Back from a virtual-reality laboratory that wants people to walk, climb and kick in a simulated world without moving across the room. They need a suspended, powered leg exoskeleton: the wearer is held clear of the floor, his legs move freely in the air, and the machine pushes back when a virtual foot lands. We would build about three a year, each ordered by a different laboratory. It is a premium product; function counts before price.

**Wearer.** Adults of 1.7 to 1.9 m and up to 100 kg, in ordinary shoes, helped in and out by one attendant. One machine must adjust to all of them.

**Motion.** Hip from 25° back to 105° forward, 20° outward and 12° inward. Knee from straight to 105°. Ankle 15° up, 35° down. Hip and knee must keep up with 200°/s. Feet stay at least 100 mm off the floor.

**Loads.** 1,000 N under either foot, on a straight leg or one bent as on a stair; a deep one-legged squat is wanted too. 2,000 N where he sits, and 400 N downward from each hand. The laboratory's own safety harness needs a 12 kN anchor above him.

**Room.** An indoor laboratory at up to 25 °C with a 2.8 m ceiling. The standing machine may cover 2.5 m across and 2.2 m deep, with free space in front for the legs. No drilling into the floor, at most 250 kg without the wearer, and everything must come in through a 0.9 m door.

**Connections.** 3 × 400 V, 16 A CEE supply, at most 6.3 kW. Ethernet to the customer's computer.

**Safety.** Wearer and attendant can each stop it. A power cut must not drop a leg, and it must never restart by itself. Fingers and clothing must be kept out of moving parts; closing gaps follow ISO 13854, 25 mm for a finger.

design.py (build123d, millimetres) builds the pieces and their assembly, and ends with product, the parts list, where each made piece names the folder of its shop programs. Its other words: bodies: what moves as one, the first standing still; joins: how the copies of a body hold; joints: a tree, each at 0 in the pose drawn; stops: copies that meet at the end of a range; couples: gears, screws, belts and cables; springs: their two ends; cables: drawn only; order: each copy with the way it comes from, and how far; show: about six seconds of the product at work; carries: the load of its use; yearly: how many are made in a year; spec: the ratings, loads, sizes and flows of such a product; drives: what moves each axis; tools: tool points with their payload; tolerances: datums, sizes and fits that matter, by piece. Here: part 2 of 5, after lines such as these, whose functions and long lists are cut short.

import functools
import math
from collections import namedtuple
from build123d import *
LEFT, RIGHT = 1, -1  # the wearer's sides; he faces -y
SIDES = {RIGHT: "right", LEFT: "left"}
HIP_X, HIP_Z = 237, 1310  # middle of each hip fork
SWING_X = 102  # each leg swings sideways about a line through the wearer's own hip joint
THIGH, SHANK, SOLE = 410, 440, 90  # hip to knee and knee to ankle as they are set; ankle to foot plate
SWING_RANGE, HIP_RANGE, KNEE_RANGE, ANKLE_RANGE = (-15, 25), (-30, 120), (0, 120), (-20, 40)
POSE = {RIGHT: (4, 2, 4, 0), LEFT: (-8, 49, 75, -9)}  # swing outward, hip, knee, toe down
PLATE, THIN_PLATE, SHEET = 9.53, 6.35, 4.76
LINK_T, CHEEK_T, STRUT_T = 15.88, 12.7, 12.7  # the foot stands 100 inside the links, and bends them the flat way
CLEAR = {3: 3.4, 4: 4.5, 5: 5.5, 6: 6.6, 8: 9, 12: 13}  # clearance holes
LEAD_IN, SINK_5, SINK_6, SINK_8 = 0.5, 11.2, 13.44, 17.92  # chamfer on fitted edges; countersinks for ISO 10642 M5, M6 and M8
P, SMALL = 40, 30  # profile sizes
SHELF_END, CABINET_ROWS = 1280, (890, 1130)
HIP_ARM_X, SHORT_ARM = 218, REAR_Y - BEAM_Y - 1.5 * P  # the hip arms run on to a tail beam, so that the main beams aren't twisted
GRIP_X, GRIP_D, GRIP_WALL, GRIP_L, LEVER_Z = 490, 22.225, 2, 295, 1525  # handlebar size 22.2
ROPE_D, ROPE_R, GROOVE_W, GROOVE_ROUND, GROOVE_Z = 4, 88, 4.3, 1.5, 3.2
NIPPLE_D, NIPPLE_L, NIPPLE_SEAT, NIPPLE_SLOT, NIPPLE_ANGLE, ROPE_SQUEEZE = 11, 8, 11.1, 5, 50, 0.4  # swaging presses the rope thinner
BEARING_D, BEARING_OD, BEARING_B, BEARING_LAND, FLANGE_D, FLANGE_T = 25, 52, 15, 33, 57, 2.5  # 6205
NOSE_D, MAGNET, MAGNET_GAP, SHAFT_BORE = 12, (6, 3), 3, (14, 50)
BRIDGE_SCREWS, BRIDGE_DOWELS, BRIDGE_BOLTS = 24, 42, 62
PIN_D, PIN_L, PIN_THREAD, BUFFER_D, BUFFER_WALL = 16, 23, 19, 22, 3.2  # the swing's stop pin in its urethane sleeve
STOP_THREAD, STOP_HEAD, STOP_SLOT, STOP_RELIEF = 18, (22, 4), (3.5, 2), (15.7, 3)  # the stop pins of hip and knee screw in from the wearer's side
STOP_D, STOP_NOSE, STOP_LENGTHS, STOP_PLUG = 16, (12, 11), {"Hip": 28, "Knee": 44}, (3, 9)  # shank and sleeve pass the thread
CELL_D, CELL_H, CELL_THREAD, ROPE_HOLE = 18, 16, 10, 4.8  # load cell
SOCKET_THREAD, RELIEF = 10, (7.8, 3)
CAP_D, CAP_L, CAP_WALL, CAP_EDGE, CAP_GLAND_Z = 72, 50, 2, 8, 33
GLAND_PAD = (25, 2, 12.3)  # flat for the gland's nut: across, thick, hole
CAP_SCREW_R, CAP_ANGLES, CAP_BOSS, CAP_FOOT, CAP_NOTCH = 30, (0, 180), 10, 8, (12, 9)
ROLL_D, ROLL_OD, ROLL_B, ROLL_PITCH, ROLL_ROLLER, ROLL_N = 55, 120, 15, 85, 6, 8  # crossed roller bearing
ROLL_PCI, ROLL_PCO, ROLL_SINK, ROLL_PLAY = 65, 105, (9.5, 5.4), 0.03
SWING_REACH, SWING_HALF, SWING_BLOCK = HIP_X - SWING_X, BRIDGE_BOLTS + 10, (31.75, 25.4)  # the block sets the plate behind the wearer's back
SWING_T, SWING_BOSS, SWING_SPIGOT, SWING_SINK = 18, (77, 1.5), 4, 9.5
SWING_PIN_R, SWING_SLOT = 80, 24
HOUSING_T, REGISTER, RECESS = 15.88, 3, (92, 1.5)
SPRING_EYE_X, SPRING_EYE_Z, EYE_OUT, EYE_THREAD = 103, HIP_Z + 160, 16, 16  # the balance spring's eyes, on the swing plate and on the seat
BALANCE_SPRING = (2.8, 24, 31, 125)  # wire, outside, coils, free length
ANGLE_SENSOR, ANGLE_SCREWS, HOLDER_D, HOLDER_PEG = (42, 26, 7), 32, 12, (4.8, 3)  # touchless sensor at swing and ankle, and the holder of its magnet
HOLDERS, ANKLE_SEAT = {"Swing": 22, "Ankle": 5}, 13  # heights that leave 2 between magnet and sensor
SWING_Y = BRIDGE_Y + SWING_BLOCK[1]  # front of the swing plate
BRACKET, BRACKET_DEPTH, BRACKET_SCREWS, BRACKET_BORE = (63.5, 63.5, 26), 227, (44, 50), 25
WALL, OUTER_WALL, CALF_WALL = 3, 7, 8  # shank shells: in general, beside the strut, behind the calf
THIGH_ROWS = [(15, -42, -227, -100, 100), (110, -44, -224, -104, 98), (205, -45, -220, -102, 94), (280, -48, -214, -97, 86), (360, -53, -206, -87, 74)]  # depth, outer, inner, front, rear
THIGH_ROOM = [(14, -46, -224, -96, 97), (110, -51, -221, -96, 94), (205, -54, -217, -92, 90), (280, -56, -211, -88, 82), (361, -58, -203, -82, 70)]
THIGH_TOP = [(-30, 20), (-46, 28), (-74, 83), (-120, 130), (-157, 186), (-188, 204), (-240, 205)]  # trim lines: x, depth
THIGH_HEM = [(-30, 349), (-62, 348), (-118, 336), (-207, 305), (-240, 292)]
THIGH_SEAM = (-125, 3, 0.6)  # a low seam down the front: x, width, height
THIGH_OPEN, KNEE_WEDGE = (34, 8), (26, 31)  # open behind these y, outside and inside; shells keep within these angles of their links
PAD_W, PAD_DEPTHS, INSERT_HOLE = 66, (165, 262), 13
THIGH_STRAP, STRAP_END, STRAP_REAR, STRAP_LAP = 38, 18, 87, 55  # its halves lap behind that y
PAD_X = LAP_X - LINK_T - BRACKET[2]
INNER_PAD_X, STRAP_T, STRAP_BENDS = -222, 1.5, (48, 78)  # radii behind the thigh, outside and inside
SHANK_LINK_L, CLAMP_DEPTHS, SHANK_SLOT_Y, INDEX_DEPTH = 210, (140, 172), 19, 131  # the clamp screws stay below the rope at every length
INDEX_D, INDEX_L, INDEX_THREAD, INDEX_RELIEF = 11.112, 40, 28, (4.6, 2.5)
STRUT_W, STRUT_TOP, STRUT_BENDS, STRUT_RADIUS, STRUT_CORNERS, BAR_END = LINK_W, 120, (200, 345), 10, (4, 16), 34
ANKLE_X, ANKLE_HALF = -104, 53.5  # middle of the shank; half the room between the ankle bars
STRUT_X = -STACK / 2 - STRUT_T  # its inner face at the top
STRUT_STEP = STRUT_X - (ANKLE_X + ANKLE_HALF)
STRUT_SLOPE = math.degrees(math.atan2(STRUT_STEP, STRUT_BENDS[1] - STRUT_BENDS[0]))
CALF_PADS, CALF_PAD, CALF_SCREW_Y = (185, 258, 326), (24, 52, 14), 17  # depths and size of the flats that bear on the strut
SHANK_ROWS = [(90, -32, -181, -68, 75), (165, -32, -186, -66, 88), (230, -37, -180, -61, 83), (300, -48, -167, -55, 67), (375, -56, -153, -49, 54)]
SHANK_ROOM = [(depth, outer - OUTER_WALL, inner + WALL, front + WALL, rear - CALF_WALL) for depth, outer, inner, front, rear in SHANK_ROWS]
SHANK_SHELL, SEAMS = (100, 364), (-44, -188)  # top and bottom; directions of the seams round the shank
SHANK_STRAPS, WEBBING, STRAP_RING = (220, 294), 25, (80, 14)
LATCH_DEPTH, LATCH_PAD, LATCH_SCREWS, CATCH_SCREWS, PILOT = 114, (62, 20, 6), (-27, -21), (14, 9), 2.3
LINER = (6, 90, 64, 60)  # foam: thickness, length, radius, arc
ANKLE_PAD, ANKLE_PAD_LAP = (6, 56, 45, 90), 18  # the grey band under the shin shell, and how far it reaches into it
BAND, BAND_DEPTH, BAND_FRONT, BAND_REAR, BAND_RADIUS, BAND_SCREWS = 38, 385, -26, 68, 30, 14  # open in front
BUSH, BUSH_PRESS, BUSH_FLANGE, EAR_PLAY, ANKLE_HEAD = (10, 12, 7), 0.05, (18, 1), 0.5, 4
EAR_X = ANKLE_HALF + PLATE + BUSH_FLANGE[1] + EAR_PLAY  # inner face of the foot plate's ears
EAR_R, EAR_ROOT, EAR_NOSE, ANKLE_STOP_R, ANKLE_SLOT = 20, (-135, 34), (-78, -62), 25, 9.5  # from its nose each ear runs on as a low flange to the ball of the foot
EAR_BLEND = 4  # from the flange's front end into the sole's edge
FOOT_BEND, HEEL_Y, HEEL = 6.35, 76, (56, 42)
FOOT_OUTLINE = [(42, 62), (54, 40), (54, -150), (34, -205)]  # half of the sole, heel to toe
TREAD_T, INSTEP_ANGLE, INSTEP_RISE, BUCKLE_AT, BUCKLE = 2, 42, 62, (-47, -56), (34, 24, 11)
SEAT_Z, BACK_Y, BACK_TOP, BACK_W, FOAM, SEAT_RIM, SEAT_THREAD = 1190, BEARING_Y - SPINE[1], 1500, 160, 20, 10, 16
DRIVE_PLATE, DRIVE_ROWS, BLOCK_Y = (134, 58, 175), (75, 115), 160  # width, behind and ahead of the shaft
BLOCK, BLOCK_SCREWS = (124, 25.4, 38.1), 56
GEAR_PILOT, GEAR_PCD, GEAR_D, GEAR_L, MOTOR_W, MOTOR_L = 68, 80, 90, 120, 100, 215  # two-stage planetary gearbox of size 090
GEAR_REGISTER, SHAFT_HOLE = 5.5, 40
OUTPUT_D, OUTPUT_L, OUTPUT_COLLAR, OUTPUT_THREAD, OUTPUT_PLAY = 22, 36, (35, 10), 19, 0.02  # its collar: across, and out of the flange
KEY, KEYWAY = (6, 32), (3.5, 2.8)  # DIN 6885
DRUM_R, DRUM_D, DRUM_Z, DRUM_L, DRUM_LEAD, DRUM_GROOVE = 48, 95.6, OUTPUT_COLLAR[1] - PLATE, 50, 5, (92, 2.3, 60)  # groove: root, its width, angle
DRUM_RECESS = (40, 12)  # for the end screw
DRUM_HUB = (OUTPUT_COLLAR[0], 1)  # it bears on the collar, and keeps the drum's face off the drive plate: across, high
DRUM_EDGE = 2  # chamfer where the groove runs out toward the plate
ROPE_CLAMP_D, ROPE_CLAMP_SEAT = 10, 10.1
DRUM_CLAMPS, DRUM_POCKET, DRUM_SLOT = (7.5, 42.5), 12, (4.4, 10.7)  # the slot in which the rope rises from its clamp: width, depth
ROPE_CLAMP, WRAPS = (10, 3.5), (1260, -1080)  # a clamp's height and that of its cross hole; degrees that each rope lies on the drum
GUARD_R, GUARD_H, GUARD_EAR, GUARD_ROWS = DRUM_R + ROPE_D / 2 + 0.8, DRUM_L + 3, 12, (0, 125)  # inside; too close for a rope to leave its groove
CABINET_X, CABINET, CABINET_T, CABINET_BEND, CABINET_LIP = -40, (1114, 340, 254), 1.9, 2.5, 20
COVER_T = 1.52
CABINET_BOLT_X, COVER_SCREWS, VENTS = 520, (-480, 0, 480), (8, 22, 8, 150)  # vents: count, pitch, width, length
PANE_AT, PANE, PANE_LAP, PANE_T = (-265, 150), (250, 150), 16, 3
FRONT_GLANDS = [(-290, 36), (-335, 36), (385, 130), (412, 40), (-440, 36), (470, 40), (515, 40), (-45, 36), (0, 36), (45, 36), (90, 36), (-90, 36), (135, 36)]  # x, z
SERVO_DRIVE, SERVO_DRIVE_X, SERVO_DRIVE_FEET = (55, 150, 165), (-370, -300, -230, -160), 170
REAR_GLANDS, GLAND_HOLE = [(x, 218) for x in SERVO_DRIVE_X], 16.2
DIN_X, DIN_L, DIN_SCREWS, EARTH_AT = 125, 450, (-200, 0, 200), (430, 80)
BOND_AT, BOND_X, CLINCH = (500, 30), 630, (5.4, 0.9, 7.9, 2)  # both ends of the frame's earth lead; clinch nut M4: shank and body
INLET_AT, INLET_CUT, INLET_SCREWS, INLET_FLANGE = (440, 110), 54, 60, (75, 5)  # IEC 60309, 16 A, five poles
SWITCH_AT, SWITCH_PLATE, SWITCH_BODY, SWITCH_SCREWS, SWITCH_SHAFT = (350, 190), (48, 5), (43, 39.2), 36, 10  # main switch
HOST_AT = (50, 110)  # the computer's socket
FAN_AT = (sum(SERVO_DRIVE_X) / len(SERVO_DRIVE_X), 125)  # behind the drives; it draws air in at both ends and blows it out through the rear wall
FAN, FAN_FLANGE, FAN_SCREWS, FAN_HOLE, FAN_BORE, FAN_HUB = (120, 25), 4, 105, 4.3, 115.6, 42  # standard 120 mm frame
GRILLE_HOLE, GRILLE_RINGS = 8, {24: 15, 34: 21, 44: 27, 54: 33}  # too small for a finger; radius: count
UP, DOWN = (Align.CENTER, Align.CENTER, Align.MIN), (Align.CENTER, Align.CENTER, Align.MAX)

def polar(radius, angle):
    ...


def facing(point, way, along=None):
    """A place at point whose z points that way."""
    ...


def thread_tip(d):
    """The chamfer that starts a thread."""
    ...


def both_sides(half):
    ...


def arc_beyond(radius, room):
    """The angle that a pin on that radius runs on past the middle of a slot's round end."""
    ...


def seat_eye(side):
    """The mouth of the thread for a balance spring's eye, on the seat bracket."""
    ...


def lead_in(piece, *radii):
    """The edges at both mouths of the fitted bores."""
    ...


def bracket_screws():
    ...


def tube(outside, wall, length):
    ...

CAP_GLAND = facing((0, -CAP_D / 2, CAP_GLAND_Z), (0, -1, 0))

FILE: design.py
def make_sensor_cap():
    with BuildPart() as cap:
        Cylinder(CAP_D / 2, CAP_L, align=UP)
        fillet(cap.edges().group_by(Axis.Z)[-1], CAP_EDGE)
        offset(amount=-CAP_WALL, openings=cap.faces().sort_by(Axis.Z)[0])
        with Locations(*(polar(CAP_SCREW_R, a) for a in CAP_ANGLES)):
            Cylinder(CAP_BOSS / 2, CAP_L - 4, align=UP)
            Hole(CLEAR[3] / 2)
            with Locations((0, 0, CAP_FOOT)):
                Cylinder(6.5 / 2, CAP_L, align=UP, mode=Mode.SUBTRACT)  # wells for the screws
        with Locations(CAP_GLAND):
            Cylinder(GLAND_PAD[0] / 2 + 2, CAP_WALL + 3, align=DOWN)
            Hole(GLAND_PAD[2] / 2, 10)
            with Locations((0, 0, -GLAND_PAD[1])):
                Cylinder(GLAND_PAD[0] / 2, 10, align=DOWN, mode=Mode.SUBTRACT)
        with Locations((0, CAP_D / 2, 0)):  # way in for the load cells' leads
            Box(CAP_NOTCH[0], 4 * CAP_WALL, CAP_NOTCH[1], align=UP, mode=Mode.SUBTRACT)
    return cap.part


def swing_pin_at(side):
    """The pin stands off the level by half the difference between the outward and the inward swing."""
    return polar(SWING_PIN_R, side * sum(SWING_RANGE) / 2)


def swing_bolts():
    return [(SWING_REACH, k * BRIDGE_BOLTS) for k in (-1, 1)]


def swing_eye(side):
    """The mouth of the thread for the balance spring's eye, in the edge that lies on top on that side."""
    return facing((SPRING_EYE_X, -side * SWING_HALF, SWING_T / 2), (0, -side, 0), (0, 0, 1))


def ring_screws(across):
    return [polar(across / 2, 360 * k / ROLL_N) for k in range(ROLL_N)]


def make_swing_block():
    with BuildPart() as block:
        Box(SWING_BLOCK[0], 2 * SWING_HALF, SWING_BLOCK[1], align=UP)
        with GridLocations(0, 2 * BRIDGE_BOLTS, 1, 2):
            Hole(CLEAR[8] / 2)
    return block.part


def make_swing_plate():
    """From the crossed roller bearing's inner ring out to the swing block (z = 0); x points outward."""
    hub, end, top = SWING_BOSS[0] / 2 + 3, SWING_REACH + SWING_BLOCK[0] / 2, SWING_T + SWING_BOSS[1] + SWING_SPIGOT
    half = [(-hub, -hub), (SPRING_EYE_X - 13, -SWING_HALF), (end, -SWING_HALF)]
    with BuildPart() as plate:
        with BuildSketch() as plan:
            Polygon(*half, *((x, -y) for x, y in reversed(half)), align=None)
            fillet(plan.vertices().filter_by(lambda v: v.X < SPRING_EYE_X), 25)
            fillet(plan.vertices().group_by(Axis.X)[-1], 3)
            with Locations(*swing_bolts(), *(swing_pin_at(s) for s in SIDES)):
                Circle(CLEAR[8] / 2, mode=Mode.SUBTRACT)
        extrude(amount=SWING_T)
        Cylinder(SWING_BOSS[0] / 2, SWING_T + SWING_BOSS[1], align=UP)
        Cylinder((ROLL_D - ROLL_PLAY) / 2, top, align=UP)
        chamfer(plate.edges().group_by(Axis.Z)[-1], LEAD_IN)
        with Locations(Rot(180, 0, 0)), Locations(*ring_screws(ROLL_PCI)):
            CounterBoreHole(CLEAR[5] / 2, ROLL_SINK[0] / 2, SWING_SINK)
        with Locations((0, 0, top)):
            Hole(5 / 2, SWING_SPIGOT)  # for the magnet holder's peg
        with Locations(*map(swing_eye, SIDES)):
            Hole(6 / 2, EYE_THREAD)
    return plate.part


def angle_screws():
    return [(k * ANGLE_SCREWS / 2, 0) for k in (-1, 1)]


def hip_arm_screws():
    return [(s * HIP_ARM_X, k * P / 2) for s in SIDES for k in (-1, 1)]


def make_bearing_plate():
    """Ties the ends of the arms (z = 0), seats both outer rings, and ends each swing with a slot."""
    half = (SWING_RANGE[1] - SWING_RANGE[0]) / 2 - arc_beyond(SWING_PIN_R, (SWING_SLOT - BUFFER_D) / 2)
    with BuildPart() as plate:
        with BuildSketch() as plan:
            Polygon(*both_sides([(P, -2 * P), (HIP_ARM_X + P / 2, -P), (HIP_ARM_X + P / 2, P), (P, 2 * P)]), align=None)
            fillet(plan.vertices(), 8)
            for s in SIDES:
                SlotArc(CenterArc((s * SWING_X, 0), SWING_PIN_R, 90 - 90 * s - half, 2 * half), SWING_SLOT, mode=Mode.SUBTRACT)
                with Locations((s * SWING_X, 0)):
                    Circle(HOLDER_D / 2 + 1, mode=Mode.SUBTRACT)
                    for d, points in ((5, ring_screws(ROLL_PCO)), (4, angle_screws())):
                        with Locations(*points):
                            Circle(d / 2, mode=Mode.SUBTRACT)
        extrude(amount=HOUSING_T)
        with Locations((0, 0, HOUSING_T)):
            with GridLocations(2 * SWING_X, 0, 2, 1):
                Hole(ROLL_OD / 2, REGISTER)
                Hole(RECESS[0] / 2, REGISTER + RECESS[1])
            with GridLocations(0, P, 1, 4):
                Hole(CLEAR[8] / 2)
            with Locations(*hip_arm_screws()):
                CounterSinkHole(CLEAR[8] / 2, SINK_8 / 2, counter_sink_angle=90)
        chamfer(lead_in(plate, ROLL_OD / 2).group_by(Axis.Z)[-1], LEAD_IN)
    return plate.part


def swing_place(side):
    return Pos(side * SWING_X, 0, HIP_Z) * Rot(0, -side * POSE[side][0], 0) * facing((0, SWING_Y, 0), (0, 1, 0), (side, 0, 0))


def spring_ends(side):
    """Where the balance spring's hooks lie in their eyes: on the swing plate, and on the seat."""
    a, b = ((place * Pos(0, 0, EYE_OUT)).position for place in (swing_place(side) * swing_eye(side), Pos(0, 0, SEAT_Z) * seat_eye(side)))
    return a + (b - a).normalized(), b - (b - a).normalized()


def balance_spring(side):
    """Bears the weight of the leg, which hangs outside its swing axis."""
    return tube(BALANCE_SPRING[1], BALANCE_SPRING[0], math.dist(*spring_ends(side)))


def make_balance_spring_left():
    return balance_spring(LEFT)


def make_balance_spring_right():
    return balance_spring(RIGHT)


def magnet_holder(high):
    with BuildPart() as holder:
        Cylinder(HOLDER_D / 2, high, align=UP)
        Cylinder(HOLDER_PEG[0] / 2, HOLDER_PEG[1], align=DOWN)
        with Locations((0, 0, high)):
            Hole((MAGNET[0] + 0.3) / 2, MAGNET[1])
    return holder.part


def make_swing_magnet_holder():
    return magnet_holder(HOLDERS["Swing"])


def make_ankle_magnet_holder():
    return magnet_holder(HOLDERS["Ankle"])


def sensor_plan():
    with BuildSketch() as plan:
        SlotOverall(*ANGLE_SENSOR[:2])
        with Locations(*angle_screws()):
            Circle(CLEAR[4] / 2, mode=Mode.SUBTRACT)
    return plan.sketch


def make_ankle_sensor_seat():
    """Stands on the foot plate's outer ear, round the head of the ankle screw."""
    with BuildPart() as seat:
        extrude(sensor_plan(), amount=ANKLE_SEAT)
        Hole(BUSH_FLANGE[0] / 2)
    return seat.part


# ==== Shells, ankle and foot ======================================================================================
def sleeve(rows, grow=0.0):
    """The limb's form, lofted through oval rows."""
    with BuildPart() as form:
        for depth, outer, inner, front, rear in rows:
            a, b = (outer - inner) / 2 + grow, (rear - front) / 2 + grow
            with BuildSketch(Plane.XY.offset(-depth)):
                with BuildLine():
                    Spline([((outer + inner) / 2 + polar(a, t)[0], (front + rear) / 2 + polar(b, t)[1]) for t in range(90, 450, 30)], periodic=True)
                make_face()
        loft()
    return form.part


def handed(part, side):
    with BuildPart() as piece:
        add(part if side == LEFT else mirror(part, Plane.YZ, mode=Mode.PRIVATE))
    return piece.part


def knee_wedge(knee_z, way, angle):
    """The room that the other link takes behind a fully bent knee."""
    with BuildPart() as wedge:
        with BuildSketch(Plane.YZ):
            far = polar(400, angle)
            Polygon(*[(0, knee_z), (400, knee_z), (far[1], knee_z + way * far[0])][::way], align=None)
        extrude(amount=300, both=True)
    return wedge.part


def thigh_inserts():
    """Mouths of the shell's inserts: for the bracket, and for both ends of the strap."""
    return ([facing((PAD_X, y, z - BRACKET_DEPTH), (1, 0, 0)) for y, z in bracket_screws()],
            [facing((x, 0, -BRACKET_DEPTH), (way, 0, 0)) for x, way in ((PAD_X - STRAP_T, 1), (INNER_PAD_X, -1))])


@functools.cache
def thigh_shell():
    with BuildPart() as outline:
        with BuildSketch(Plane.XZ):
            with BuildLine():
                top = Spline([(x, -depth) for x, depth in THIGH_TOP])
                hem = Spline([(x, -depth) for x, depth in THIGH_HEM])
                Line(top @ 0, hem @ 0)
                Line(top @ 1, hem @ 1)
            make_face()
        extrude(amount=120, both=True)
        split(bisect_by=Plane((PAD_X, THIGH_OPEN[0], 0), z_dir=(THIGH_OPEN[0] - THIGH_OPEN[1], INNER_PAD_X - PAD_X, 0)))
        add(knee_wedge(-THIGH, 1, KNEE_WEDGE[0]), mode=Mode.SUBTRACT)
    with BuildPart() as shell:
        add(sleeve(THIGH_ROWS, THIGH_SEAM[2]))
        with Locations((THIGH_SEAM[0], 0, 0)):
            Box(THIGH_SEAM[1], THIGH, THIGH, align=(Align.CENTER, Align.MAX, Align.MAX), mode=Mode.INTERSECT)
        add(sleeve(THIGH_ROWS))
        for x, way, wide, (top, bottom) in ((PAD_X, -1, PAD_W, PAD_DEPTHS), (INNER_PAD_X, 1, 2 * STRAP_END + 6, (BRACKET_DEPTH - 21, BRACKET_DEPTH + 21))):  # flat pads
            with BuildSketch(Plane.YZ.offset(x)):
                with Locations((0, -(top + bottom) / 2)):
                    RectangleRounded(wide, bottom - top, 8)
            extrude(amount=way * 30)
        with Locations((PAD_X, 0, -BRACKET_DEPTH)):  # the strap's end lies under the bracket
            Box(2 * STRAP_T, 2 * PAD_W, THIGH_STRAP + 1, mode=Mode.SUBTRACT)
        add(sleeve(THIGH_ROOM), mode=Mode.SUBTRACT)
        add(outline.part, mode=Mode.INTERSECT)
        for mouths, d in zip(thigh_inserts(), (7, 6)):
            with Locations(*mouths):
                Hole(d / 2, INSERT_HOLE)
    return shell.part


def make_thigh_shell_left():
    return handed(thigh_shell(), LEFT)


def make_thigh_shell_right():
    return handed(thigh_shell(), RIGHT)


def make_thigh_bracket():
    with BuildPart() as bracket:
        with BuildSketch():
            Rectangle(*BRACKET[:2])
            Circle(BRACKET_BORE / 2, mode=Mode.SUBTRACT)
            with Locations(*bracket_screws()):
                Circle(CLEAR[6] / 2, mode=Mode.SUBTRACT)
        extrude(amount=BRACKET[2])
    return bracket.part


def on_strut(depth, y=0):
    """A place on the strut's inner face, its z outward."""
    slope = STRUT_SLOPE if STRUT_BENDS[0] < depth < STRUT_BENDS[1] else 0
    run = min(max(depth, STRUT_BENDS[0]), STRUT_BENDS[1]) - STRUT_BENDS[0]
    return Pos(STRUT_X - run * math.tan(math.radians(STRUT_SLOPE)), y, -depth) * Rot(0, 90 + slope, 0)


def strut_clamps():
    return [on_strut(depth, y) for depth in CLAMP_DEPTHS for y in (-SHANK_SLOT_Y, SHANK_SLOT_Y)]


def calf_screws():
    return [on_strut(depth, k * CALF_SCREW_Y) for depth in CALF_PADS for k in (-1, 1)]


def strut_faces():
    """x and z along the strut's inner and outer face, from the top. From the band down it is as thin as the inner ankle bar."""
    lean, thinning = STRUT_T * math.tan(math.radians(STRUT_SLOPE / 2)), (STRUT_T - PLATE) / math.tan(math.radians(STRUT_SLOPE))
    (first, second), low, end = STRUT_BENDS, STRUT_X - STRUT_STEP, -SHANK - BAR_END
    return ([(STRUT_X, -STRUT_TOP), (STRUT_X, -first), (low, -second), (low, end)],
            [(STRUT_X + STRUT_T, -STRUT_TOP), (STRUT_X + STRUT_T, -first - lean), (low + PLATE, -second - lean - thinning), (low + PLATE, end)])


def make_strut():
    """Runs down the outside of the calf and ends as the outer ankle bar."""
    inside, outside = strut_faces()
    with BuildPart() as strut:
        with BuildSketch(Plane.XZ) as side:
            Polygon(*inside, *reversed(outside), align=None)
            fillet(side.vertices().sort_by(Axis.Y)[2:-2], STRUT_RADIUS)
        extrude(amount=STRUT_W / 2, both=True)
        fillet(strut.edges().filter_by(Axis.X).group_by(Axis.Z)[0], STRUT_CORNERS[1])
        fillet(strut.edges().filter_by(Axis.X).group_by(Axis.Z)[-1], STRUT_CORNERS[0])
        for d, places in ((8, [*strut_clamps(), on_strut(SHANK)]), (6, [on_strut(INDEX_DEPTH)]), (5, [on_strut(SHANK + ANKLE_STOP_R)]),
                          (CLEAR[5], [on_strut(BAND_DEPTH, k * BAND_SCREWS) for k in (-1, 1)])):
            with Locations(*places):
                Hole(d / 2, STRUT_T + 1)
        with Locations(*calf_screws()), Locations((0, 0, STRUT_T)):
            CounterSinkHole(CLEAR[5] / 2, SINK_5 / 2, STRUT_T, 90)
    return strut.part


def make_ankle_bar():
    """The inner one; its origin is the ankle axis, and y points up."""
    top = SHANK - BAND_DEPTH + BAND / 2
    with BuildPart() as bar:
        with BuildSketch() as plan:
            with Locations((0, (top - BAR_END) / 2)):
                Rectangle(STRUT_W, top + BAR_END)
            fillet(plan.vertices().group_by(Axis.Y)[0], STRUT_CORNERS[1])
            fillet(plan.vertices().group_by(Axis.Y)[-1], STRUT_CORNERS[0])
            Circle(8 / 2, mode=Mode.SUBTRACT)
            with Locations((0, -ANKLE_STOP_R)):
                Circle(5 / 2, mode=Mode.SUBTRACT)
            with Locations((0, SHANK - BAND_DEPTH)), GridLocations(2 * BAND_SCREWS, 0, 2, 1):
                Circle(CLEAR[5] / 2, mode=Mode.SUBTRACT)
        extrude(amount=PLATE)
    return bar.part


def horseshoe(half, open_y, closed_y, radius, thick):
    """A U seen from above, by its outer sizes."""
    way = math.copysign(1, closed_y - open_y)
    with BuildSketch() as plan:
        for inset, mode in ((0, Mode.ADD), (thick, Mode.SUBTRACT)):
            with BuildSketch(mode=mode) as form:
                with Locations((0, (open_y + closed_y - way * inset) / 2)):
                    Rectangle(2 * (half - inset), abs(closed_y - open_y) - inset)
                fillet(form.vertices().group_by(Axis.Y)[-1 if way > 0 else 0], radius - inset)
    return plan.sketch


def make_ankle_band():
    """Carries the inner ankle bar, and with it half of the foot's load, in torsion. It passes behind the ankle, so that the leg is laid in from the front."""
    with BuildPart() as band:
        extrude(horseshoe(ANKLE_HALF, BAND_FRONT, BAND_REAR, BAND_RADIUS + PLATE, PLATE), amount=BAND / 2, both=True)
        with Locations(Plane.YZ), GridLocations(2 * BAND_SCREWS, 0, 2, 1):
            Hole(5 / 2)
    return band.part


def on_shank(depth, angle):
    """A place on the shank shell's skin, in that direction from the shank's middle: z points out, x along the girth."""
    out = Vector(*polar(1, angle))
    point, normal = max(shank_form().find_intersection_points(Axis((ANKLE_X, 0, -depth), out)), key=lambda hit: hit[0].dot(out))
    normal *= math.copysign(1, normal.dot(out))
    return facing(point, normal, Vector(0, 0, 1).cross(normal))


@functools.cache
def shank_form(grow=0.0):
    return sleeve(SHANK_ROWS, grow)


def latch_pads():
    """A flat across each seam; x points from the calf shell to the shin shell."""
    return [on_shank(LATCH_DEPTH, angle) * Pos(0, 0, LATCH_PAD[2]) * Rot(0, 0, turn) for angle, turn in zip(SEAMS, (180, 0))]


def latch_screws():
    return [(x, 0) for x in LATCH_SCREWS], [(CATCH_SCREWS[0], k * CATCH_SCREWS[1] / 2) for k in (-1, 1)]


@functools.cache
def shank_shell(front):
    with BuildPart() as sector:
        with BuildSketch(Plane.XY.offset(-SHANK_SHELL[0])):
            with Locations((ANKLE_X, 0)):
                turns = (SEAMS[1], sum(SEAMS) / 2, SEAMS[0]) if front else (SEAMS[0], 20, 100, SEAMS[1] + 360)
                Polygon((0, 0), *(polar(200, a) for a in turns), align=None)
        extrude(amount=SHANK_SHELL[0] - SHANK_SHELL[1])
        add(knee_wedge(0, -1, KNEE_WEDGE[1]), mode=Mode.SUBTRACT)
    pads = latch_pads()
    with BuildPart() as shell:
        add(shank_form())
        with Locations(*pads):
            Box(LATCH_PAD[0], LATCH_PAD[1], 16, align=DOWN)
        add(sector.part, mode=Mode.INTERSECT)
        if not front:
            with Locations(*map(on_strut, CALF_PADS)):
                Box(*CALF_PAD, align=DOWN)
            with Locations(*calf_screws()):
                Hole(6 / 2, INSERT_HOLE - 4)
        add(sleeve(SHANK_ROOM), mode=Mode.SUBTRACT)
        with Locations(*pads), Locations(*latch_screws()[front]):
            Hole(PILOT / 2, 16)
    return shell.part


def make_calf_shell_left():
    return handed(shank_shell(False), LEFT)


def make_calf_shell_right():
    return handed(shank_shell(False), RIGHT)


def make_shin_shell_left():
    return handed(shank_shell(True), LEFT)


def make_shin_shell_right():
    return handed(shank_shell(True), RIGHT)


def foam_arc(thick, length, radius, arc):
    """A foam pad as it lies in a shell: the middle of its back is the origin, and z points into the shell's wall."""
    with BuildPart() as pad:
        with BuildSketch(Plane.XZ):
            with BuildLine():
                back = CenterArc((0, -radius), radius, 90 - arc / 2, arc)
                face = CenterArc((0, -radius), radius - thick, 90 - arc / 2, arc)
                Line(back @ 0, face @ 0)
                Line(back @ 1, face @ 1)
            make_face()
        extrude(amount=length / 2, both=True)
    return pad.part


def make_liner():
    return foam_arc(*LINER)


def make_ankle_pad():
    return foam_arc(*ANKLE_PAD)


def make_index_screw():
    with BuildPart() as screw:
        Cylinder(INDEX_D / 2, INDEX_L, align=UP)
        chamfer(screw.edges().group_by(Axis.Z)[-1], LEAD_IN)
        Cylinder(INDEX_RELIEF[0] / 2, INDEX_RELIEF[1], align=DOWN)
        with Locations((0, 0, -INDEX_RELIEF[1])):
            Cylinder(6 / 2, INDEX_THREAD - INDEX_RELIEF[1], align=DOWN)
        chamfer(screw.edges().group_by(Axis.Z)[0], thread_tip(6))
    return screw.part


def sole_plan(inset=0):
    with BuildSketch() as plan:
        Polygon(*both_sides([(x - inset, y - math.copysign(inset, y)) for x, y in reversed(FOOT_OUTLINE)]), align=None)
        fillet(plan.vertices().group_by(Axis.Y)[0], 30)
        fillet(plan.vertices().filter_by(lambda v: abs(v.Y - FOOT_OUTLINE[2][1] - inset) < 0.01), 60)
    return plan.sketch


def on_ear(side):
    """The buckle's place on an ear: z outward, y up the instep strap."""
    up = Vector(0, -math.sin(math.radians(INSTEP_ANGLE)), math.cos(math.radians(INSTEP_ANGLE)))
    return facing((side * (EAR_X + SHEET), *BUCKLE_AT), (side, 0, 0), up.cross(Vector(side, 0, 0)))


def on_ankle(side):
    """The ankle's axis on the outer face of an ear."""
    return facing((side * (EAR_X + SHEET), 0, 0), (side, 0, 0), (0, side, 0))


BUCKLE_SCREWS = [(k * 10, -17) for k in (-1, 1)]


def make_foot_plate():
    """Sole, two ears and a heel stop from one sheet; its origin is on the ankle axis."""
    bend, floor = FOOT_BEND + SHEET, -SOLE - SHEET
    root = floor + bend
    spare = arc_beyond(ANKLE_STOP_R, (ANKLE_SLOT - 8.5) / 2)
    travel = CenterArc((0, 0), ANKLE_STOP_R, -90 - ANKLE_RANGE[1] + spare, ANKLE_RANGE[1] - ANKLE_RANGE[0] - 2 * spare)
    with BuildPart() as foot:
        with BuildSketch(Plane.YZ.offset(EAR_X)) as ear:
            Polygon((EAR_ROOT[0], root), (EAR_ROOT[1], root), (EAR_ROOT[1], -20), (EAR_R, EAR_R), (-EAR_R, EAR_R), (-EAR_R - 14, -22), EAR_NOSE, (EAR_ROOT[0], EAR_NOSE[1]), align=None)
            fillet(ear.vertices().filter_by(lambda v: v.Y > root + 1), 16)
            Circle(BUSH[1] / 2, mode=Mode.SUBTRACT)
            SlotArc(travel, ANKLE_SLOT, mode=Mode.SUBTRACT)
            with Locations(*angle_screws()):
                Circle(4 / 2, mode=Mode.SUBTRACT)
            with Locations((8, -56)):
                Circle(13, mode=Mode.SUBTRACT)
        extrude(amount=SHEET)
        with Locations(on_ear(1)), Locations(*BUCKLE_SCREWS):
            Hole(4 / 2, SHEET)
        with BuildSketch(Plane.XZ.offset(-EAR_ROOT[1])):
            add(bent_corner(EAR_X - FOOT_BEND, root, FOOT_BEND, SHEET))
        extrude(amount=EAR_ROOT[1] - EAR_ROOT[0])
        mirror(about=Plane.YZ)
        with BuildSketch(Plane.YZ):
            add(bent_corner(HEEL_Y - FOOT_BEND, root, FOOT_BEND, SHEET))
            with Locations((HEEL_Y, root)):
                Rectangle(SHEET, HEEL[1] - FOOT_BEND, align=Align.MIN)
        extrude(amount=HEEL[0] / 2, both=True)
        fillet(foot.edges().filter_by(Axis.Y).filter_by(lambda e: e.center().Y > HEEL_Y).group_by(Axis.Z)[-1], 12)
        with BuildSketch(Plane.XY.offset(floor)):
            add(sole_plan())
        extrude(amount=SHEET)
        fillet(foot.edges().filter_by(Axis.Z).filter_by(lambda e: abs(e.center().Y - EAR_ROOT[0]) < 0.01).sort_by(lambda e: abs(e.center().X))[:2], EAR_BLEND)
    return foot.part


def bent_corner(x, y, radius, thick):
    """The section of a strip that runs from the middle to x and turns up about (x, y)."""
    with BuildSketch() as corner:
        with Locations((x, y)):
            Circle(radius + thick)
            Circle(radius, mode=Mode.SUBTRACT)
            Rectangle(radius + thick, radius + thick, align=(Align.MIN, Align.MAX), mode=Mode.INTERSECT)
        with Locations((0, y - radius)):
            Rectangle(x, thick, align=(Align.MIN, Align.MAX))
    return corner.sketch


def make_tread():
    with BuildPart() as tread:
        extrude(sole_plan(2), amount=TREAD_T)
    return tread.part

# ==== Drive unit and cabinet ======================================================================================
def gear_screws():
    return [polar(GEAR_PCD / 2, 45 + 90 * k) for k in range(4)]


def drive_bolts():
    return [(k * P / 2, y) for y in DRIVE_ROWS for k in (-1, 1)]


def block_screws():
    return [(k * BLOCK_SCREWS / 2, BLOCK_Y) for k in (-1, 1)]


def guard_screws():
    return [(k * (DRIVE_PLATE[0] - GUARD_EAR) / 2, y) for y in GUARD_ROWS for k in (-1, 1)]


def make_drive_plate():
    width, behind, ahead = DRIVE_PLATE
    with BuildPart() as plate:
        with BuildSketch():
            with Locations((0, (ahead - behind) / 2)):
                RectangleRounded(width, ahead + behind, 10)
            Circle(SHAFT_HOLE / 2, mode=Mode.SUBTRACT)
            for d, places in ((CLEAR[8], drive_bolts()), (4, guard_screws())):
                with Locations(*places):
                    Circle(d / 2, mode=Mode.SUBTRACT)
        extrude(amount=-PLATE)
        with Locations(*(facing((x, y, -PLATE), (0, 0, -1)) for x, y in block_screws())):
            CounterSinkHole(CLEAR[8] / 2, SINK_8 / 2, counter_sink_angle=90)
        with Locations(*gear_screws()):  # sunk, for the drum turns over them
            CounterSinkHole(CLEAR[6] / 2, SINK_6 / 2, counter_sink_angle=90)
        with Locations(facing((0, 0, -PLATE), (0, 0, -1))):
            Hole(GEAR_PILOT / 2, GEAR_REGISTER)
        chamfer(lead_in(plate, GEAR_PILOT / 2).group_by(Axis.Z)[0], LEAD_IN)
    return plate.part


def adjuster_ways():
    return [(k * DRUM_R, DRUM_Z + DRUM_L / 2) for k in (1, -1)]


def make_sheath_block():
    with BuildPart() as block:
        Box(*BLOCK, align=UP)
        with GridLocations(BLOCK_SCREWS, 0, 2, 1):
            Hole(8 / 2)
        with Locations(*(facing((x, 0, z), (0, 1, 0)) for x, z in adjuster_ways())):
            Hole(12 / 2)
    return block.part


def drum_pockets():
    """The rope clamps' pockets lie under the groove, opposite the keyway; each rope leaves along x."""
    return [facing((-DRUM_D / 2, 0, z), (-1, 0, 0), (0, way, 0)) for z, way in zip(DRUM_CLAMPS, (-1, 1))]


def make_drum():
    root, tip, angle = DRUM_GROOVE
    rise = (DRUM_D - root) / 2 + 0.2
    flank = tip / 2 + rise * math.tan(math.radians(angle / 2))
    with BuildPart() as turn:
        with BuildSketch(Plane.XZ):
            Polygon((root / 2, -tip / 2), (root / 2 + rise, -flank), (root / 2 + rise, flank), (root / 2, tip / 2), align=None)
        sweep(path=Edge.make_helix(DRUM_LEAD, DRUM_LEAD, root / 2), is_frenet=True)
    with BuildPart() as drum:
        Cylinder(DRUM_HUB[0] / 2, DRUM_HUB[1], align=UP)
        with Locations((0, 0, DRUM_HUB[1])):
            Cylinder(DRUM_D / 2, DRUM_L - DRUM_HUB[1], rotation=(0, 0, 90), align=UP)
        chamfer(lead_in(drum, DRUM_D / 2).group_by(Axis.Z)[0], DRUM_EDGE)
        for k in range(-1, DRUM_L // DRUM_LEAD + 1):
            with Locations((0, 0, k * DRUM_LEAD)):
                add(turn.part, mode=Mode.SUBTRACT)
        with Locations((0, 0, DRUM_L)):
            CounterBoreHole((OUTPUT_D + OUTPUT_PLAY) / 2, DRUM_RECESS[0] / 2, DRUM_RECESS[1])
        Box(OUTPUT_D / 2 + KEYWAY[1], KEY[0], DRUM_L, align=(Align.MIN, Align.CENTER, Align.MIN), mode=Mode.SUBTRACT)
        with Locations(*drum_pockets()):
            Hole(ROPE_CLAMP_SEAT / 2, DRUM_POCKET)
            Box(DRUM_R, *DRUM_SLOT, align=(Align.MIN, Align.CENTER, Align.MAX), mode=Mode.SUBTRACT)
    return drum.part


def make_drum_guard():
    """A hood over the drum and both rope spans, up to the sheath block."""
    reach = BLOCK_Y - BLOCK[1] / 2 - WALL - 1
    with BuildPart() as guard:
        with BuildSketch():
            with Locations(*((0, y) for y in GUARD_ROWS)):
                SlotOverall(DRIVE_PLATE[0], GUARD_EAR)
            with Locations(*guard_screws()):
                Circle(CLEAR[4] / 2, mode=Mode.SUBTRACT)
        extrude(amount=WALL)
        for wall, mode in ((WALL, Mode.ADD), (0, Mode.SUBTRACT)):
            with BuildSketch():
                Circle(GUARD_R + wall)
                Rectangle(2 * (GUARD_R + wall), reach + wall, align=(Align.CENTER, Align.MIN))
            extrude(amount=GUARD_H + wall, mode=mode)
        with Locations((0, reach)):  # way in for the ropes
            Box(2 * GUARD_R, 4 * WALL, BLOCK[2] - WALL, align=UP, mode=Mode.SUBTRACT)
    return guard.part


def on_rear_wall(x, z):
    return facing((x, CABINET[1] / 2, z), (0, 1, 0), (-1, 0, 0))


def switch_screws():
    return [(i * SWITCH_SCREWS / 2, j * SWITCH_SCREWS / 2) for i in (-1, 1) for j in (-1, 1)]


def fan_screws():
    return [(i * FAN_SCREWS / 2, j * FAN_SCREWS / 2) for i in (-1, 1) for j in (-1, 1)]


def cabinet_holes():
    """Clinch nuts of the cabinet, by what they hold: places on the face that the screws come from."""
    depth, high, t = CABINET[1] / 2, CABINET[2], CABINET_T
    pane = [(PANE_AT[0] + i * (PANE[0] + PANE_LAP) / 2, PANE_AT[1] + j * (PANE[1] + PANE_LAP) / 2) for i in (-1, 1) for j in (-1, 1)]
    return {"cover": [Pos(x, k * (depth - CABINET_LIP + 8), high) for x in COVER_SCREWS for k in (-1, 1)],
            "drives": [Pos(x, k * SERVO_DRIVE_FEET / 2, t) for x in SERVO_DRIVE_X for k in (-1, 1)],
            "rail": [Pos(DIN_X + x, 0, t) for x in DIN_SCREWS],
            "earth": [Pos(*EARTH_AT, t), facing((BOND_AT[0], depth, BOND_AT[1]), (0, 1, 0), (-1, 0, 0))],
            "pane": [facing((x, -depth, z), (0, -1, 0)) for x, z in pane],
            "inlet": [facing((INLET_AT[0] + i * INLET_SCREWS / 2, depth, INLET_AT[1] + j * INLET_SCREWS / 2), (0, 1, 0)) for i in (-1, 1) for j in (-1, 1)]}


def cabinet_bolts():
    return [(i * CABINET_BOLT_X, j * (CABINET_ROWS[1] - CABINET_ROWS[0]) / 2) for i in (-1, 1) for j in (-1, 1)]


def cabinet_glands():
    return [facing((x, k * CABINET[1] / 2, z), (0, k, 0)) for k, row in ((-1, FRONT_GLANDS), (1, REAR_GLANDS)) for x, z in row]


def make_cabinet():
    """Floor, front and rear wall, each wall with a lip for the cover."""
    length, depth, high = CABINET
    with BuildPart() as box:
        with BuildSketch(Plane.YZ):
            with Locations((0, high / 2)):
                RectangleRounded(depth, high, CABINET_BEND + CABINET_T)
                RectangleRounded(depth - 2 * CABINET_T, high - 2 * CABINET_T, CABINET_BEND, mode=Mode.SUBTRACT)
            with Locations((0, high)):
                Rectangle(depth - 2 * CABINET_LIP, 20, mode=Mode.SUBTRACT)
        extrude(amount=length / 2, both=True)
        with BuildSketch(Plane.XZ.offset(depth / 2)):
            with Locations(PANE_AT):
                RectangleRounded(*PANE, 8)
        with BuildSketch(Plane.XZ.offset(-depth / 2)):
            with Locations(INLET_AT):
                Circle(INLET_CUT / 2)
            for radius, count in GRILLE_RINGS.items():
                with Locations(FAN_AT), PolarLocations(radius, count):
                    Circle(GRILLE_HOLE / 2)
        extrude(amount=2 * CABINET_T, both=True, mode=Mode.SUBTRACT)
        with Locations(*cabinet_bolts()):
            Hole(CLEAR[8] / 2, 2 * CABINET_T)
        with Locations(*cabinet_glands(), on_rear_wall(*HOST_AT)):
            Hole(GLAND_HOLE / 2, 2 * CABINET_T)
        with Locations(on_rear_wall(*SWITCH_AT)):
            Hole(SWITCH_SHAFT / 2, 2 * CABINET_T)
            with Locations(*switch_screws()):
                Hole(CLEAR[4] / 2, 2 * CABINET_T)
        with Locations(on_rear_wall(*FAN_AT)), Locations(*fan_screws()):
            Hole(CLEAR[4] / 2, 2 * CABINET_T)
        for places in cabinet_holes().values():
            with Locations(*places):
                Hole(CLINCH[0] / 2, 2 * CABINET_T)
    return box.part


def make_cabinet_cover():
    """Top and both ends, with vents."""
    outer = CABINET_BEND + COVER_T
    count, pitch, width, length = VENTS
    with BuildPart() as cover:
        with BuildSketch(Plane.XZ):
            add(horseshoe(CABINET[0] / 2 + outer, 1, CABINET[2] + COVER_T, outer, COVER_T))
        extrude(amount=CABINET[1] / 2, both=True)
        with BuildSketch(Plane.YZ):
            with Locations((0, CABINET[2] / 2)), GridLocations(0, pitch, 1, count):
                SlotOverall(length, width)
        extrude(amount=CABINET[0], both=True, mode=Mode.SUBTRACT)
        with Locations(*cabinet_holes()["cover"]):
            Hole(CLEAR[5] / 2, 2 * CABINET_T)
    return cover.part


def make_cabinet_window():
    with BuildPart() as pane:
        with BuildSketch():
            RectangleRounded(PANE[0] + 2 * PANE_LAP + 4, PANE[1] + 2 * PANE_LAP + 4, 8)
            with GridLocations(PANE[0] + PANE_LAP, PANE[1] + PANE_LAP, 2, 2):
                Circle(CLEAR[5] / 2, mode=Mode.SUBTRACT)
        extrude(amount=PANE_T)
    return pane.part


# ==== Bought parts ================================================================================================
HEADS = {"ISO4762": {3: (5.5, 3, 2.5), 4: (7, 4, 3), 5: (8.5, 5, 4), 6: (10, 6, 5), 8: (13, 8, 6)},  # across, high, key
         "ISO7380": {3: (5.7, 1.65, 2), 4: (7.6, 2.2, 2.5), 5: (9.5, 2.75, 3), 8: (14, 4.4, 5)},
         "ISO10642": {5: (SINK_5, 3.1, 3), 6: (SINK_6, 3.72, 4), 8: (SINK_8, 4.96, 5)},
         "TAPPING": {2.9: (5.5, 2.4, 1.8)}}
SCREWS = {"Frame bolt": ("ISO4762", 8, 50), "Setting screw": ("ISO4762", 8, 30), "Brace bolt": ("ISO4762", 8, 16),
          "Stop plate screw": ("ISO7380", 8, 16), "Plate screw": ("ISO7380", 8, 20), "Pin screw, thread lock": ("ISO7380", 8, 30), "Cabinet bolt": ("ISO7380", 8, 12),
          "Arm screw": ("ISO10642", 8, 35), "Hub screw, thread lock": ("ISO4762", 6, 20), "Cap screw, thread lock": ("ISO4762", 3, 16), "Block screw, thread lock": ("ISO10642", 8, 35),
          "Fork screw, thread lock": ("ISO4762", 8, 65), "Through screw, thread lock": ("ISO4762", 6, 70), "Ring screw, thread lock": ("ISO4762", 5, 20), "Sensor screw, thread lock": ("ISO4762", 4, 16),
          "Strut screw, thread lock": ("ISO7380", 5, 16), "Drum screw, thread lock": ("ISO7380", 8, 20), "Strap screw, thread lock": ("ISO7380", 5, 8), "Ankle stop screw, thread lock": ("ISO4762", 5, 8),
          "Panel screw": ("ISO7380", 4, 8), "Short screw, thread lock": ("ISO7380", 4, 6), "Mount screw, thread lock": ("ISO7380", 3, 8), "Inlet screw": ("ISO7380", 4, 10),
          "Seat bolt": ("ISO10642", 8, 80), "Sunk screw, thread lock": ("ISO10642", 5, 20), "Bracket screw, thread lock": ("ISO4762", 6, 45), "Ankle sensor screw, thread lock": ("ISO4762", 4, 25),
          "Gearbox screw, thread lock": ("ISO10642", 6, 20), "Tapping screw": ("TAPPING", 2.9, 9.5), "Fan screw": ("ISO7380", 4, 12)}
FLANGE_BOLTS, FLANGE_HEAD = {"Rail bolt": 60, "Long rail bolt": 100, "Slot bolt": 50}, (18, 1.2, 13, 8.1)  # DIN 6921 M8: flange, its edge, flats, height
LENGTHS = {**FLANGE_BOLTS, **{name: sizes[2] for name, sizes in SCREWS.items()}}
NUTS = {"Clamp nut": ("ISO7040 M6", 6, 10, 5.2, 7), "Brace nut": ("ISO7040 M8", 8, 13, 6.8, 9.2), "Lock nut": ("ISO4035 M12", 12, 18, 6, 6), "Fan nut": ("ISO10511 M4", 4, 7, 3.2, 5),
        "Eye lock nut": ("ISO4035 M6", 6, 10, 3.2, 3.2), "Cap gland nut": ("ISO4035 M12x1.5", 12, 18, 6, 6), "Gland nut": ("ISO4035 M16x1.5", 16, 24, 8, 8)}
WASHERS = {"Window washer": ("ISO7089 M4", 4.3, 9, 0.8), "Setting washer": ("wedge-locking washer pair M8 x 16.6, DIN 25201", 8.7, 16.6, 2.5), "Strap washer": ("large washer ISO7093 M5 x 15", 5.3, 15, 1.2), "Drum washer": ("shaft-end washer 8.4 x 32 x 5", 8.4, 32, 5),
           "Clamp washer": ("heavy washer DIN 7349 M6 x 17 x 3", 6.4, 17, 3), "Brace washer": ("large washer ISO7093 M8 x 24", 8.4, 24, 2), "Anchor washer": ("large washer ISO7093 M12 x 37", 13, 37, 3)}
DOWELS = {"Hub dowel": 30, "Fork dowel": 65}
SLOT_NUT, BUCKLE_SLOT, SERVO_PLUG = (22, 13.5, 6.4, 7.8, 1.2), 6, (21, 22, 35)
STATION, STATION_BASE, STATION_WALL = (68, 53), 27, 2.5
TOP_HAT, LUG = (35, 27, 7.5, 1), (0.8, 20.5)
LEVER_OUT, INLET_BACK, CONTACT_BLOCK = 42, 28, (30, 30, 40)
LEVER_PIN, LEVER_TRAVEL = 5, 25
ANCHOR_BOLT, SWITCH_SEAT, HOST_BACK, SENSOR_OUTLET = 140, 2.5, 19, 20
GRIP_SWITCH, GRIP_SWITCH_Z, PLUG_DEPTH = (2.5, 100, 70), 15, 10  # a ribbon under the palm: thickness, length, arc; its foot above the lever


def make_screw(kind, d, length):
    across, high, key = HEADS[kind][d]
    tip = min(0.6, 0.12 * d) if kind != "TAPPING" else 1.1
    head = {"ISO4762": [(d / 2, 0), (across / 2, 0), (across / 2, 0.9 * high), (0.45 * across, high), (0, high)],
            "ISO10642": [(d / 2, -high), (across / 2, 0), (0, 0)]}.get(kind, [(d / 2, 0), (across / 2, 0), (across / 2, 0.15 * high), (0.42 * across, 0.55 * high), (0.22 * across + 0.3, high), (0, high)])
    with BuildPart() as screw:
        with BuildSketch(Plane.XZ):
            Polygon((0, -length), (d / 2 - tip, -length), (d / 2, tip * (2 if kind == "TAPPING" else 1) - length), *head, align=None)
        revolve(axis=Axis.Z)
        with BuildSketch(Plane.XY.offset(head[-1][1])):
            RegularPolygon(key / 2, 6, major_radius=False)
        extrude(amount=-0.55 * high, mode=Mode.SUBTRACT)
    return screw.part


def make_flange_bolt(length):
    flange, edge, flats, high = FLANGE_HEAD
    with BuildPart() as bolt:
        add(turned((0, -length), (3.4, -length), (4, 0.6 - length), (4, 0), (flange / 2, 0), (flange / 2, edge), (flats / 2, 2.2 * edge), (0, 2.2 * edge)))
        with BuildSketch():
            RegularPolygon(flats / 2, 6, major_radius=False)
        extrude(amount=high)
    return bolt.part


def make_anchor_bolt():
    with BuildPart() as bolt:
        Cylinder(12 / 2, ANCHOR_BOLT, align=DOWN)
        with BuildSketch():
            RegularPolygon(18 / 2, 6, major_radius=False)
        extrude(amount=7.5)
    return bolt.part


def make_anchor_eye():
    with BuildPart() as eye:
        with Locations(facing((0, 0, 27.5), (0, 1, 0))):
            Torus(21, 6)
        Cylinder(30 / 2, 14, align=UP)
        Cylinder(12 / 2, 20, align=UP, mode=Mode.SUBTRACT)
    return eye.part


def make_spring_eye():
    """Its origin is the middle of the eye, whose axis is x."""
    with BuildPart() as eye:
        Cylinder(6 / 2, 30, align=DOWN)
        with Locations(Plane.YZ):
            Cylinder(14 / 2, 7)
            Hole(6 / 2)
    return eye.part


def make_nut(d, flats, high, collar):
    with BuildPart() as nut:
        with BuildSketch():
            RegularPolygon(flats / 2, 6, major_radius=False)
        extrude(amount=high)
        Cylinder(0.46 * flats, collar, align=UP)
        Hole(d / 2)
    return nut.part


def make_ring(bore, outside, high, align=UP):
    with BuildPart() as ring:
        Cylinder(outside / 2, high, align=align)
        Hole(bore / 2)
    return ring.part


def make_pin(d, length, edge=0.6):
    with BuildPart() as pin:
        Cylinder(d / 2, length, align=UP)
        chamfer(pin.edges().filter_by(GeomType.CIRCLE), edge)
    return pin.part


def make_slot_nut():
    length, width, thick, neck, rib = SLOT_NUT
    with BuildPart() as nut:
        with BuildSketch(Plane.YZ.offset(-8)):
            Polygon(*both_sides([(width / 2 - 2.4, -thick), (width / 2, -4), (width / 2, 0), (neck / 2, 0), (neck / 2, rib)]), align=None)
        extrude(amount=length)
        with Locations((11.6, 0, -thick - 1.3)):
            Cylinder(1.5, 2, align=UP)  # the sprung ball
        Hole(8 / 2)
    return nut.part


def turned(*outline):
    with BuildPart() as piece:
        with BuildSketch(Plane.XZ):
            Polygon(*outline, align=None)
        revolve(axis=Axis.Z)
    return piece.part


def make_bearing_inner_ring():
    r, mid = BEARING_LAND / 2, BEARING_B / 2
    return turned((BEARING_D / 2, 0), (r, 0), (r, mid - 2), (r + 2, mid), (r, mid + 2), (r, BEARING_B), (BEARING_D / 2, BEARING_B))


def make_bearing_outer_ring():
    r, mid, out = BEARING_LAND / 2 + 0.04, BEARING_B / 2, BEARING_OD / 2
    return turned((r, 0.3), (out - 3, 0.3), (out - 3, 0), (FLANGE_D / 2, 0), (FLANGE_D / 2, FLANGE_T), (out, FLANGE_T), (out, BEARING_B - LEAD_IN), (out - LEAD_IN, BEARING_B),
                  (out - 3, BEARING_B), (out - 3, BEARING_B - 0.3), (r, BEARING_B - 0.3), (r, mid + 2), (r + 2, mid), (r, mid - 2))


def make_roll_outer_ring():
    p, h, c = ROLL_PITCH / 2 + 0.25, ROLL_ROLLER * 0.707, ROLL_B / 2
    with BuildPart() as ring:
        add(turned((p, 0), (ROLL_OD / 2, 0), (ROLL_OD / 2, ROLL_B), (p, ROLL_B), (p, c + h), (p + h, c), (p, c - h)))
        chamfer(ring.edges().filter_by(GeomType.CIRCLE).group_by(SortBy.RADIUS)[-1], 0.75)
        with Locations((0, 0, ROLL_B)), PolarLocations(ROLL_PCO / 2, ROLL_N):
            CounterBoreHole(CLEAR[5] / 2, ROLL_SINK[0] / 2, ROLL_SINK[1])
    return ring.part


def make_roll_inner_ring():
    p, h, c = ROLL_PITCH / 2, ROLL_ROLLER * 0.707, ROLL_B / 2
    with BuildPart() as ring:
        add(turned((ROLL_D / 2, 0), (p - 0.25, 0), (p - 0.25, c - h), (p, c - h), (p + h, c), (p, c + h), (p - 0.25, c + h), (p - 0.25, ROLL_B), (ROLL_D / 2, ROLL_B)))
        chamfer(ring.edges().filter_by(GeomType.CIRCLE).group_by(SortBy.RADIUS)[0], 0.75)
        with PolarLocations(ROLL_PCI / 2, ROLL_N):
            Hole(5 / 2)
    return ring.part


def make_load_cell():
    with BuildPart() as cell:
        Cylinder(CELL_D / 2, CELL_H, align=UP)
        Cylinder(CELL_THREAD / 2, SOCKET_THREAD, align=DOWN)
        with Locations((0, 0, CELL_H)):
            CounterBoreHole(ROPE_HOLE / 2, CELL_THREAD / 2, SOCKET_THREAD + 2)
    return cell.part


def make_nipple():
    """Swaged on a rope's end; the rope lies along y."""
    with BuildPart() as nipple:
        Cylinder(NIPPLE_D / 2, NIPPLE_L)
        with Locations(Plane.XZ):
            Hole((ROPE_D - ROPE_SQUEEZE) / 2)
    return nipple.part


def make_rope_clamp():
    """A barrel whose set screw grips the rope's plain end; the rope lies along x."""
    high, hole = ROPE_CLAMP
    with BuildPart() as clamp:
        with Locations((0, 0, -hole)):
            Cylinder(ROPE_CLAMP_D / 2, high, align=UP)
        with Locations(Plane.YZ):
            Hole((ROPE_D - ROPE_SQUEEZE) / 2)
        with BuildSketch(Plane.XY.offset(high - hole)):
            RegularPolygon(3 / 2, 6, major_radius=False)
        extrude(amount=-2.5, mode=Mode.SUBTRACT)
    return clamp.part


def make_angle_sensor():
    """Its lead leaves along -y."""
    with BuildPart() as sensor:
        extrude(sensor_plan(), amount=ANGLE_SENSOR[2])
        Box(8, SENSOR_OUTLET, ANGLE_SENSOR[2], align=(Align.CENTER, Align.MAX, Align.MIN))
    return sensor.part


def servo_plug():
    return facing((0, -MOTOR_W / 2, SERVO_PLUG[2] - PLATE - GEAR_L - MOTOR_L), (0, -1, 0))


def make_servo_case():
    with BuildPart() as case:
        with Locations((0, 0, -PLATE)):
            Cylinder(GEAR_D / 2, GEAR_L, align=DOWN)
            Cylinder((GEAR_PILOT - 0.03) / 2, 5, align=UP)
            Hole((OUTPUT_COLLAR[0] + 0.06) / 2, 20)
            with Locations(*gear_screws()):
                Hole(6 / 2, 14)
        with BuildSketch(Plane.XY.offset(-PLATE - GEAR_L)):
            RectangleRounded(MOTOR_W, MOTOR_W, 12)
        extrude(amount=-MOTOR_L)
        with Locations(servo_plug()):
            Cylinder(SERVO_PLUG[0] / 2, SERVO_PLUG[1], align=UP)
            with Locations((0, 0, -MOTOR_W)):  # opposite the plug: the lever that releases the brake by hand
                Cylinder(10, 8, align=DOWN)
                Cylinder(4, 70, align=DOWN)
                with Locations((0, 0, -70)):
                    Cylinder(9, 25, align=DOWN)
    return case.part


KEY_PLACE = facing((OUTPUT_D / 2 - KEYWAY[0], 0, DRUM_Z + OUTPUT_L / 2), (1, 0, 0), (0, 0, 1))


def make_servo_output():
    end, foot, collar = DRUM_Z + OUTPUT_L, -PLATE - 19.9, OUTPUT_COLLAR[0] / 2
    with BuildPart() as output:
        add(turned((0, foot), (collar, foot), (collar, DRUM_Z), (OUTPUT_D / 2, DRUM_Z), (OUTPUT_D / 2, end - 0.8), (OUTPUT_D / 2 - 0.8, end), (8 / 2, end), (8 / 2, end - OUTPUT_THREAD), (0, end - OUTPUT_THREAD)))
        with BuildSketch(Plane(KEY_PLACE)):
            SlotOverall(KEY[1], KEY[0])
        extrude(amount=KEY[0], mode=Mode.SUBTRACT)
    return output.part


def make_key():
    with BuildPart() as key:
        with BuildSketch():
            SlotOverall(KEY[1], KEY[0])
        extrude(amount=KEY[0])
    return key.part


def make_bush():
    bore, outside, length = BUSH[0], BUSH[1] + BUSH_PRESS, BUSH[2]
    r, t = BUSH_FLANGE[0] / 2, BUSH_FLANGE[1]
    return turned((bore / 2, t - length), (outside / 2 - 0.4, t - length), (outside / 2, t + 0.8 - length), (outside / 2, 0), (r, 0), (r, t), (bore / 2, t))


def make_ankle_screw():
    shoulder = BUSH[2] + 2 * EAR_PLAY
    top = shoulder + ANKLE_HEAD
    with BuildPart() as screw:
        add(turned((0, -9), (3.3, -9), (4, -8.3), (4, 0), (4.98, 0), (4.98, shoulder), (8, shoulder), (8, top - 0.6), (7.4, top), (0, top)))
        with BuildSketch(Plane.XY.offset(top)):
            RegularPolygon(2.5, 6, major_radius=False)
        extrude(amount=-3.5, mode=Mode.SUBTRACT)
    return screw.part


def make_gland(d, bore=0, length=8, tip=0):
    flats, high = d + 3, d * 0.75 + 13
    with BuildPart() as gland:
        add(turned((0, -length), (d / 2, -length), (d / 2, 0), (d / 2 - 0.4, 0), (d / 2 - 0.4, 5.5), (0.55 * flats, 5.5), (0.55 * flats, high - 6), (0.4 * flats, high), (0, high)))
        if tip:
            chamfer(gland.edges().sort_by(Axis.Z)[0], tip)
        with BuildSketch():
            RegularPolygon(flats / 2, 6, major_radius=False)
        extrude(amount=3.5)
        Hole(bore / 2 or 0.3 * d)
    return gland.part


def make_lever_body():
    with BuildPart() as body:
        Cylinder(GRIP_D / 2 + 4, 14)
        with Locations((LEVER_OUT / 2, 0, 1)):
            Box(LEVER_OUT, 14, 10)
        with BuildSketch(Plane.XZ):
            Polygon((LEVER_OUT - 14, 6), (LEVER_OUT - 12, -30), (LEVER_OUT + 12, -34), (LEVER_OUT + 17, 2), (LEVER_OUT + 12, 6), align=None)
        extrude(amount=10, both=True)
        with Locations((LEVER_OUT, 0, -30)):
            Cylinder(5, 22, align=DOWN)
        with Locations((LEVER_OUT - 2, 0, 6)):
            Box(20, 8.1, 15, align=DOWN, mode=Mode.SUBTRACT)
        with Locations(facing((LEVER_OUT, 0, 0), (0, 1, 0))):
            Hole((LEVER_PIN + 0.06) / 2)
        Hole(GRIP_D / 2)
    return body.part


def make_lever_blade():
    with BuildPart() as blade:
        with BuildSketch(Plane.XZ.offset(-4)) as side:
            Polygon(*((LEVER_OUT + x, z) for x, z in ((-8, 0), (8, 0), (8, 6), (3, 30), (13, 82), (23, 96), (17, 101), (6, 86), (-6, 32), (-8, 6))), align=None)
            fillet(side.vertices().filter_by(lambda v: v.Y > 20), 3)
            with Locations((LEVER_OUT, 0)):
                Circle(7.5)
        extrude(amount=8)
        with Locations(facing((LEVER_OUT, 0, 0), (0, 1, 0))):
            Cylinder(LEVER_PIN / 2, 20)
    return blade.part


def make_grip_plug(hole=0):
    r = GRIP_D / 2
    return turned((hole / 2, -PLUG_DEPTH), (r - GRIP_WALL - 0.5, -PLUG_DEPTH), (r - GRIP_WALL + 0.3, 2 - PLUG_DEPTH), (r - GRIP_WALL + 0.3, 0), (r, 0), (r, 2), (r - 2, 4), (hole / 2, 4))


def make_grip_switch():
    thick, length, arc = GRIP_SWITCH
    return foam_arc(thick, length, GRIP_D / 2 + thick, arc)


def make_release_button():
    with BuildPart() as button:
        add(make_grip_plug())
        Cylinder(12 / 2, 5.5, align=UP)
    return button.part


def make_blanking_plug():
    with BuildPart() as plug:
        Cylinder(STOP_THREAD / 2, STOP_PLUG[1], align=DOWN)
        Cylinder(STOP_HEAD[0] / 2, STOP_PLUG[0], align=UP)
        with Locations((0, 0, STOP_PLUG[0])):
            Box(14, 2, 2, align=DOWN, mode=Mode.SUBTRACT)
    return plug.part


def make_latch_base():
    with BuildPart() as base:
        with BuildSketch():
            with Locations((LATCH_SCREWS[0] / 2 - 2.5, 0)):
                RectangleRounded(2 - LATCH_SCREWS[0], 14, 2)
            with Locations(*latch_screws()[0]):
                Circle(1.6, mode=Mode.SUBTRACT)
        extrude(amount=1)
        with Locations((-9, 0, 1)):
            Box(9, 10, 4, align=UP)
    return base.part


def make_latch_lever():
    with BuildPart() as lever:
        with BuildSketch(Plane.XY.offset(5)):
            with Locations((-9, 0)):
                RectangleRounded(14, 14, 3)
        extrude(amount=2.5)
        with BuildSketch(Plane.XY.offset(3.4)):
            RectangleRounded(20, 14, 2.5)
            RectangleRounded(16.4, 10.4, 0.8, mode=Mode.SUBTRACT)
            with Locations((-12, 0)):
                Rectangle(8, 10.4, mode=Mode.SUBTRACT)
        extrude(amount=1.8)
    return lever.part


def make_latch_catch():
    with BuildPart() as catch:
        with BuildSketch():
            with Locations((CATCH_SCREWS[0] - 2.5, 0)):
                RectangleRounded(13, 17, 2)
            with Locations(*latch_screws()[1]):
                Circle(1.6, mode=Mode.SUBTRACT)
        extrude(amount=1)
        with Locations((7.2, 0, 1)):
            Box(2, 7.5, 5.5, align=UP)
    return catch.part


@functools.cache
def shank_strap(depth):
    with BuildPart() as strap:
        add(shank_form(STRAP_T))
        with Locations((ANKLE_X, 0, -depth)):
            Box(300, 300, WEBBING, mode=Mode.INTERSECT)
        add(shank_form(-0.05), mode=Mode.SUBTRACT)
        with Locations((ANKLE_X, -STRAP_RING[0], -depth)):  # the steel loop that it is drawn through
            Box(STRAP_RING[1], 80, WEBBING - 4, mode=Mode.SUBTRACT)
    return strap.part


def make_shank_strap(depth, side):
    return handed(shank_strap(depth), side)


def make_thigh_strap():
    """Two halves, shut: they lap with hook and loop. Its +x is the outer side of the leg."""
    half = (PAD_X + STRAP_T - INNER_PAD_X) / 2
    with BuildPart() as strap:
        for lap, start in ((STRAP_T, STRAP_LAP), (0, -STRAP_END)):
            for radius, side in zip(STRAP_BENDS, (Align.MIN, Align.MAX)):
                with BuildSketch():
                    add(horseshoe(half + lap, -STRAP_END, STRAP_REAR + lap, radius + lap, STRAP_T + lap))
                    with Locations((0, start)):
                        Rectangle(2 * half, 2 * STRAP_REAR, align=(side, Align.MIN), mode=Mode.INTERSECT)
                extrude(amount=THIGH_STRAP / 2, both=True)
        with Locations(Plane.YZ):
            Hole(CLEAR[5] / 2)
    return strap.part
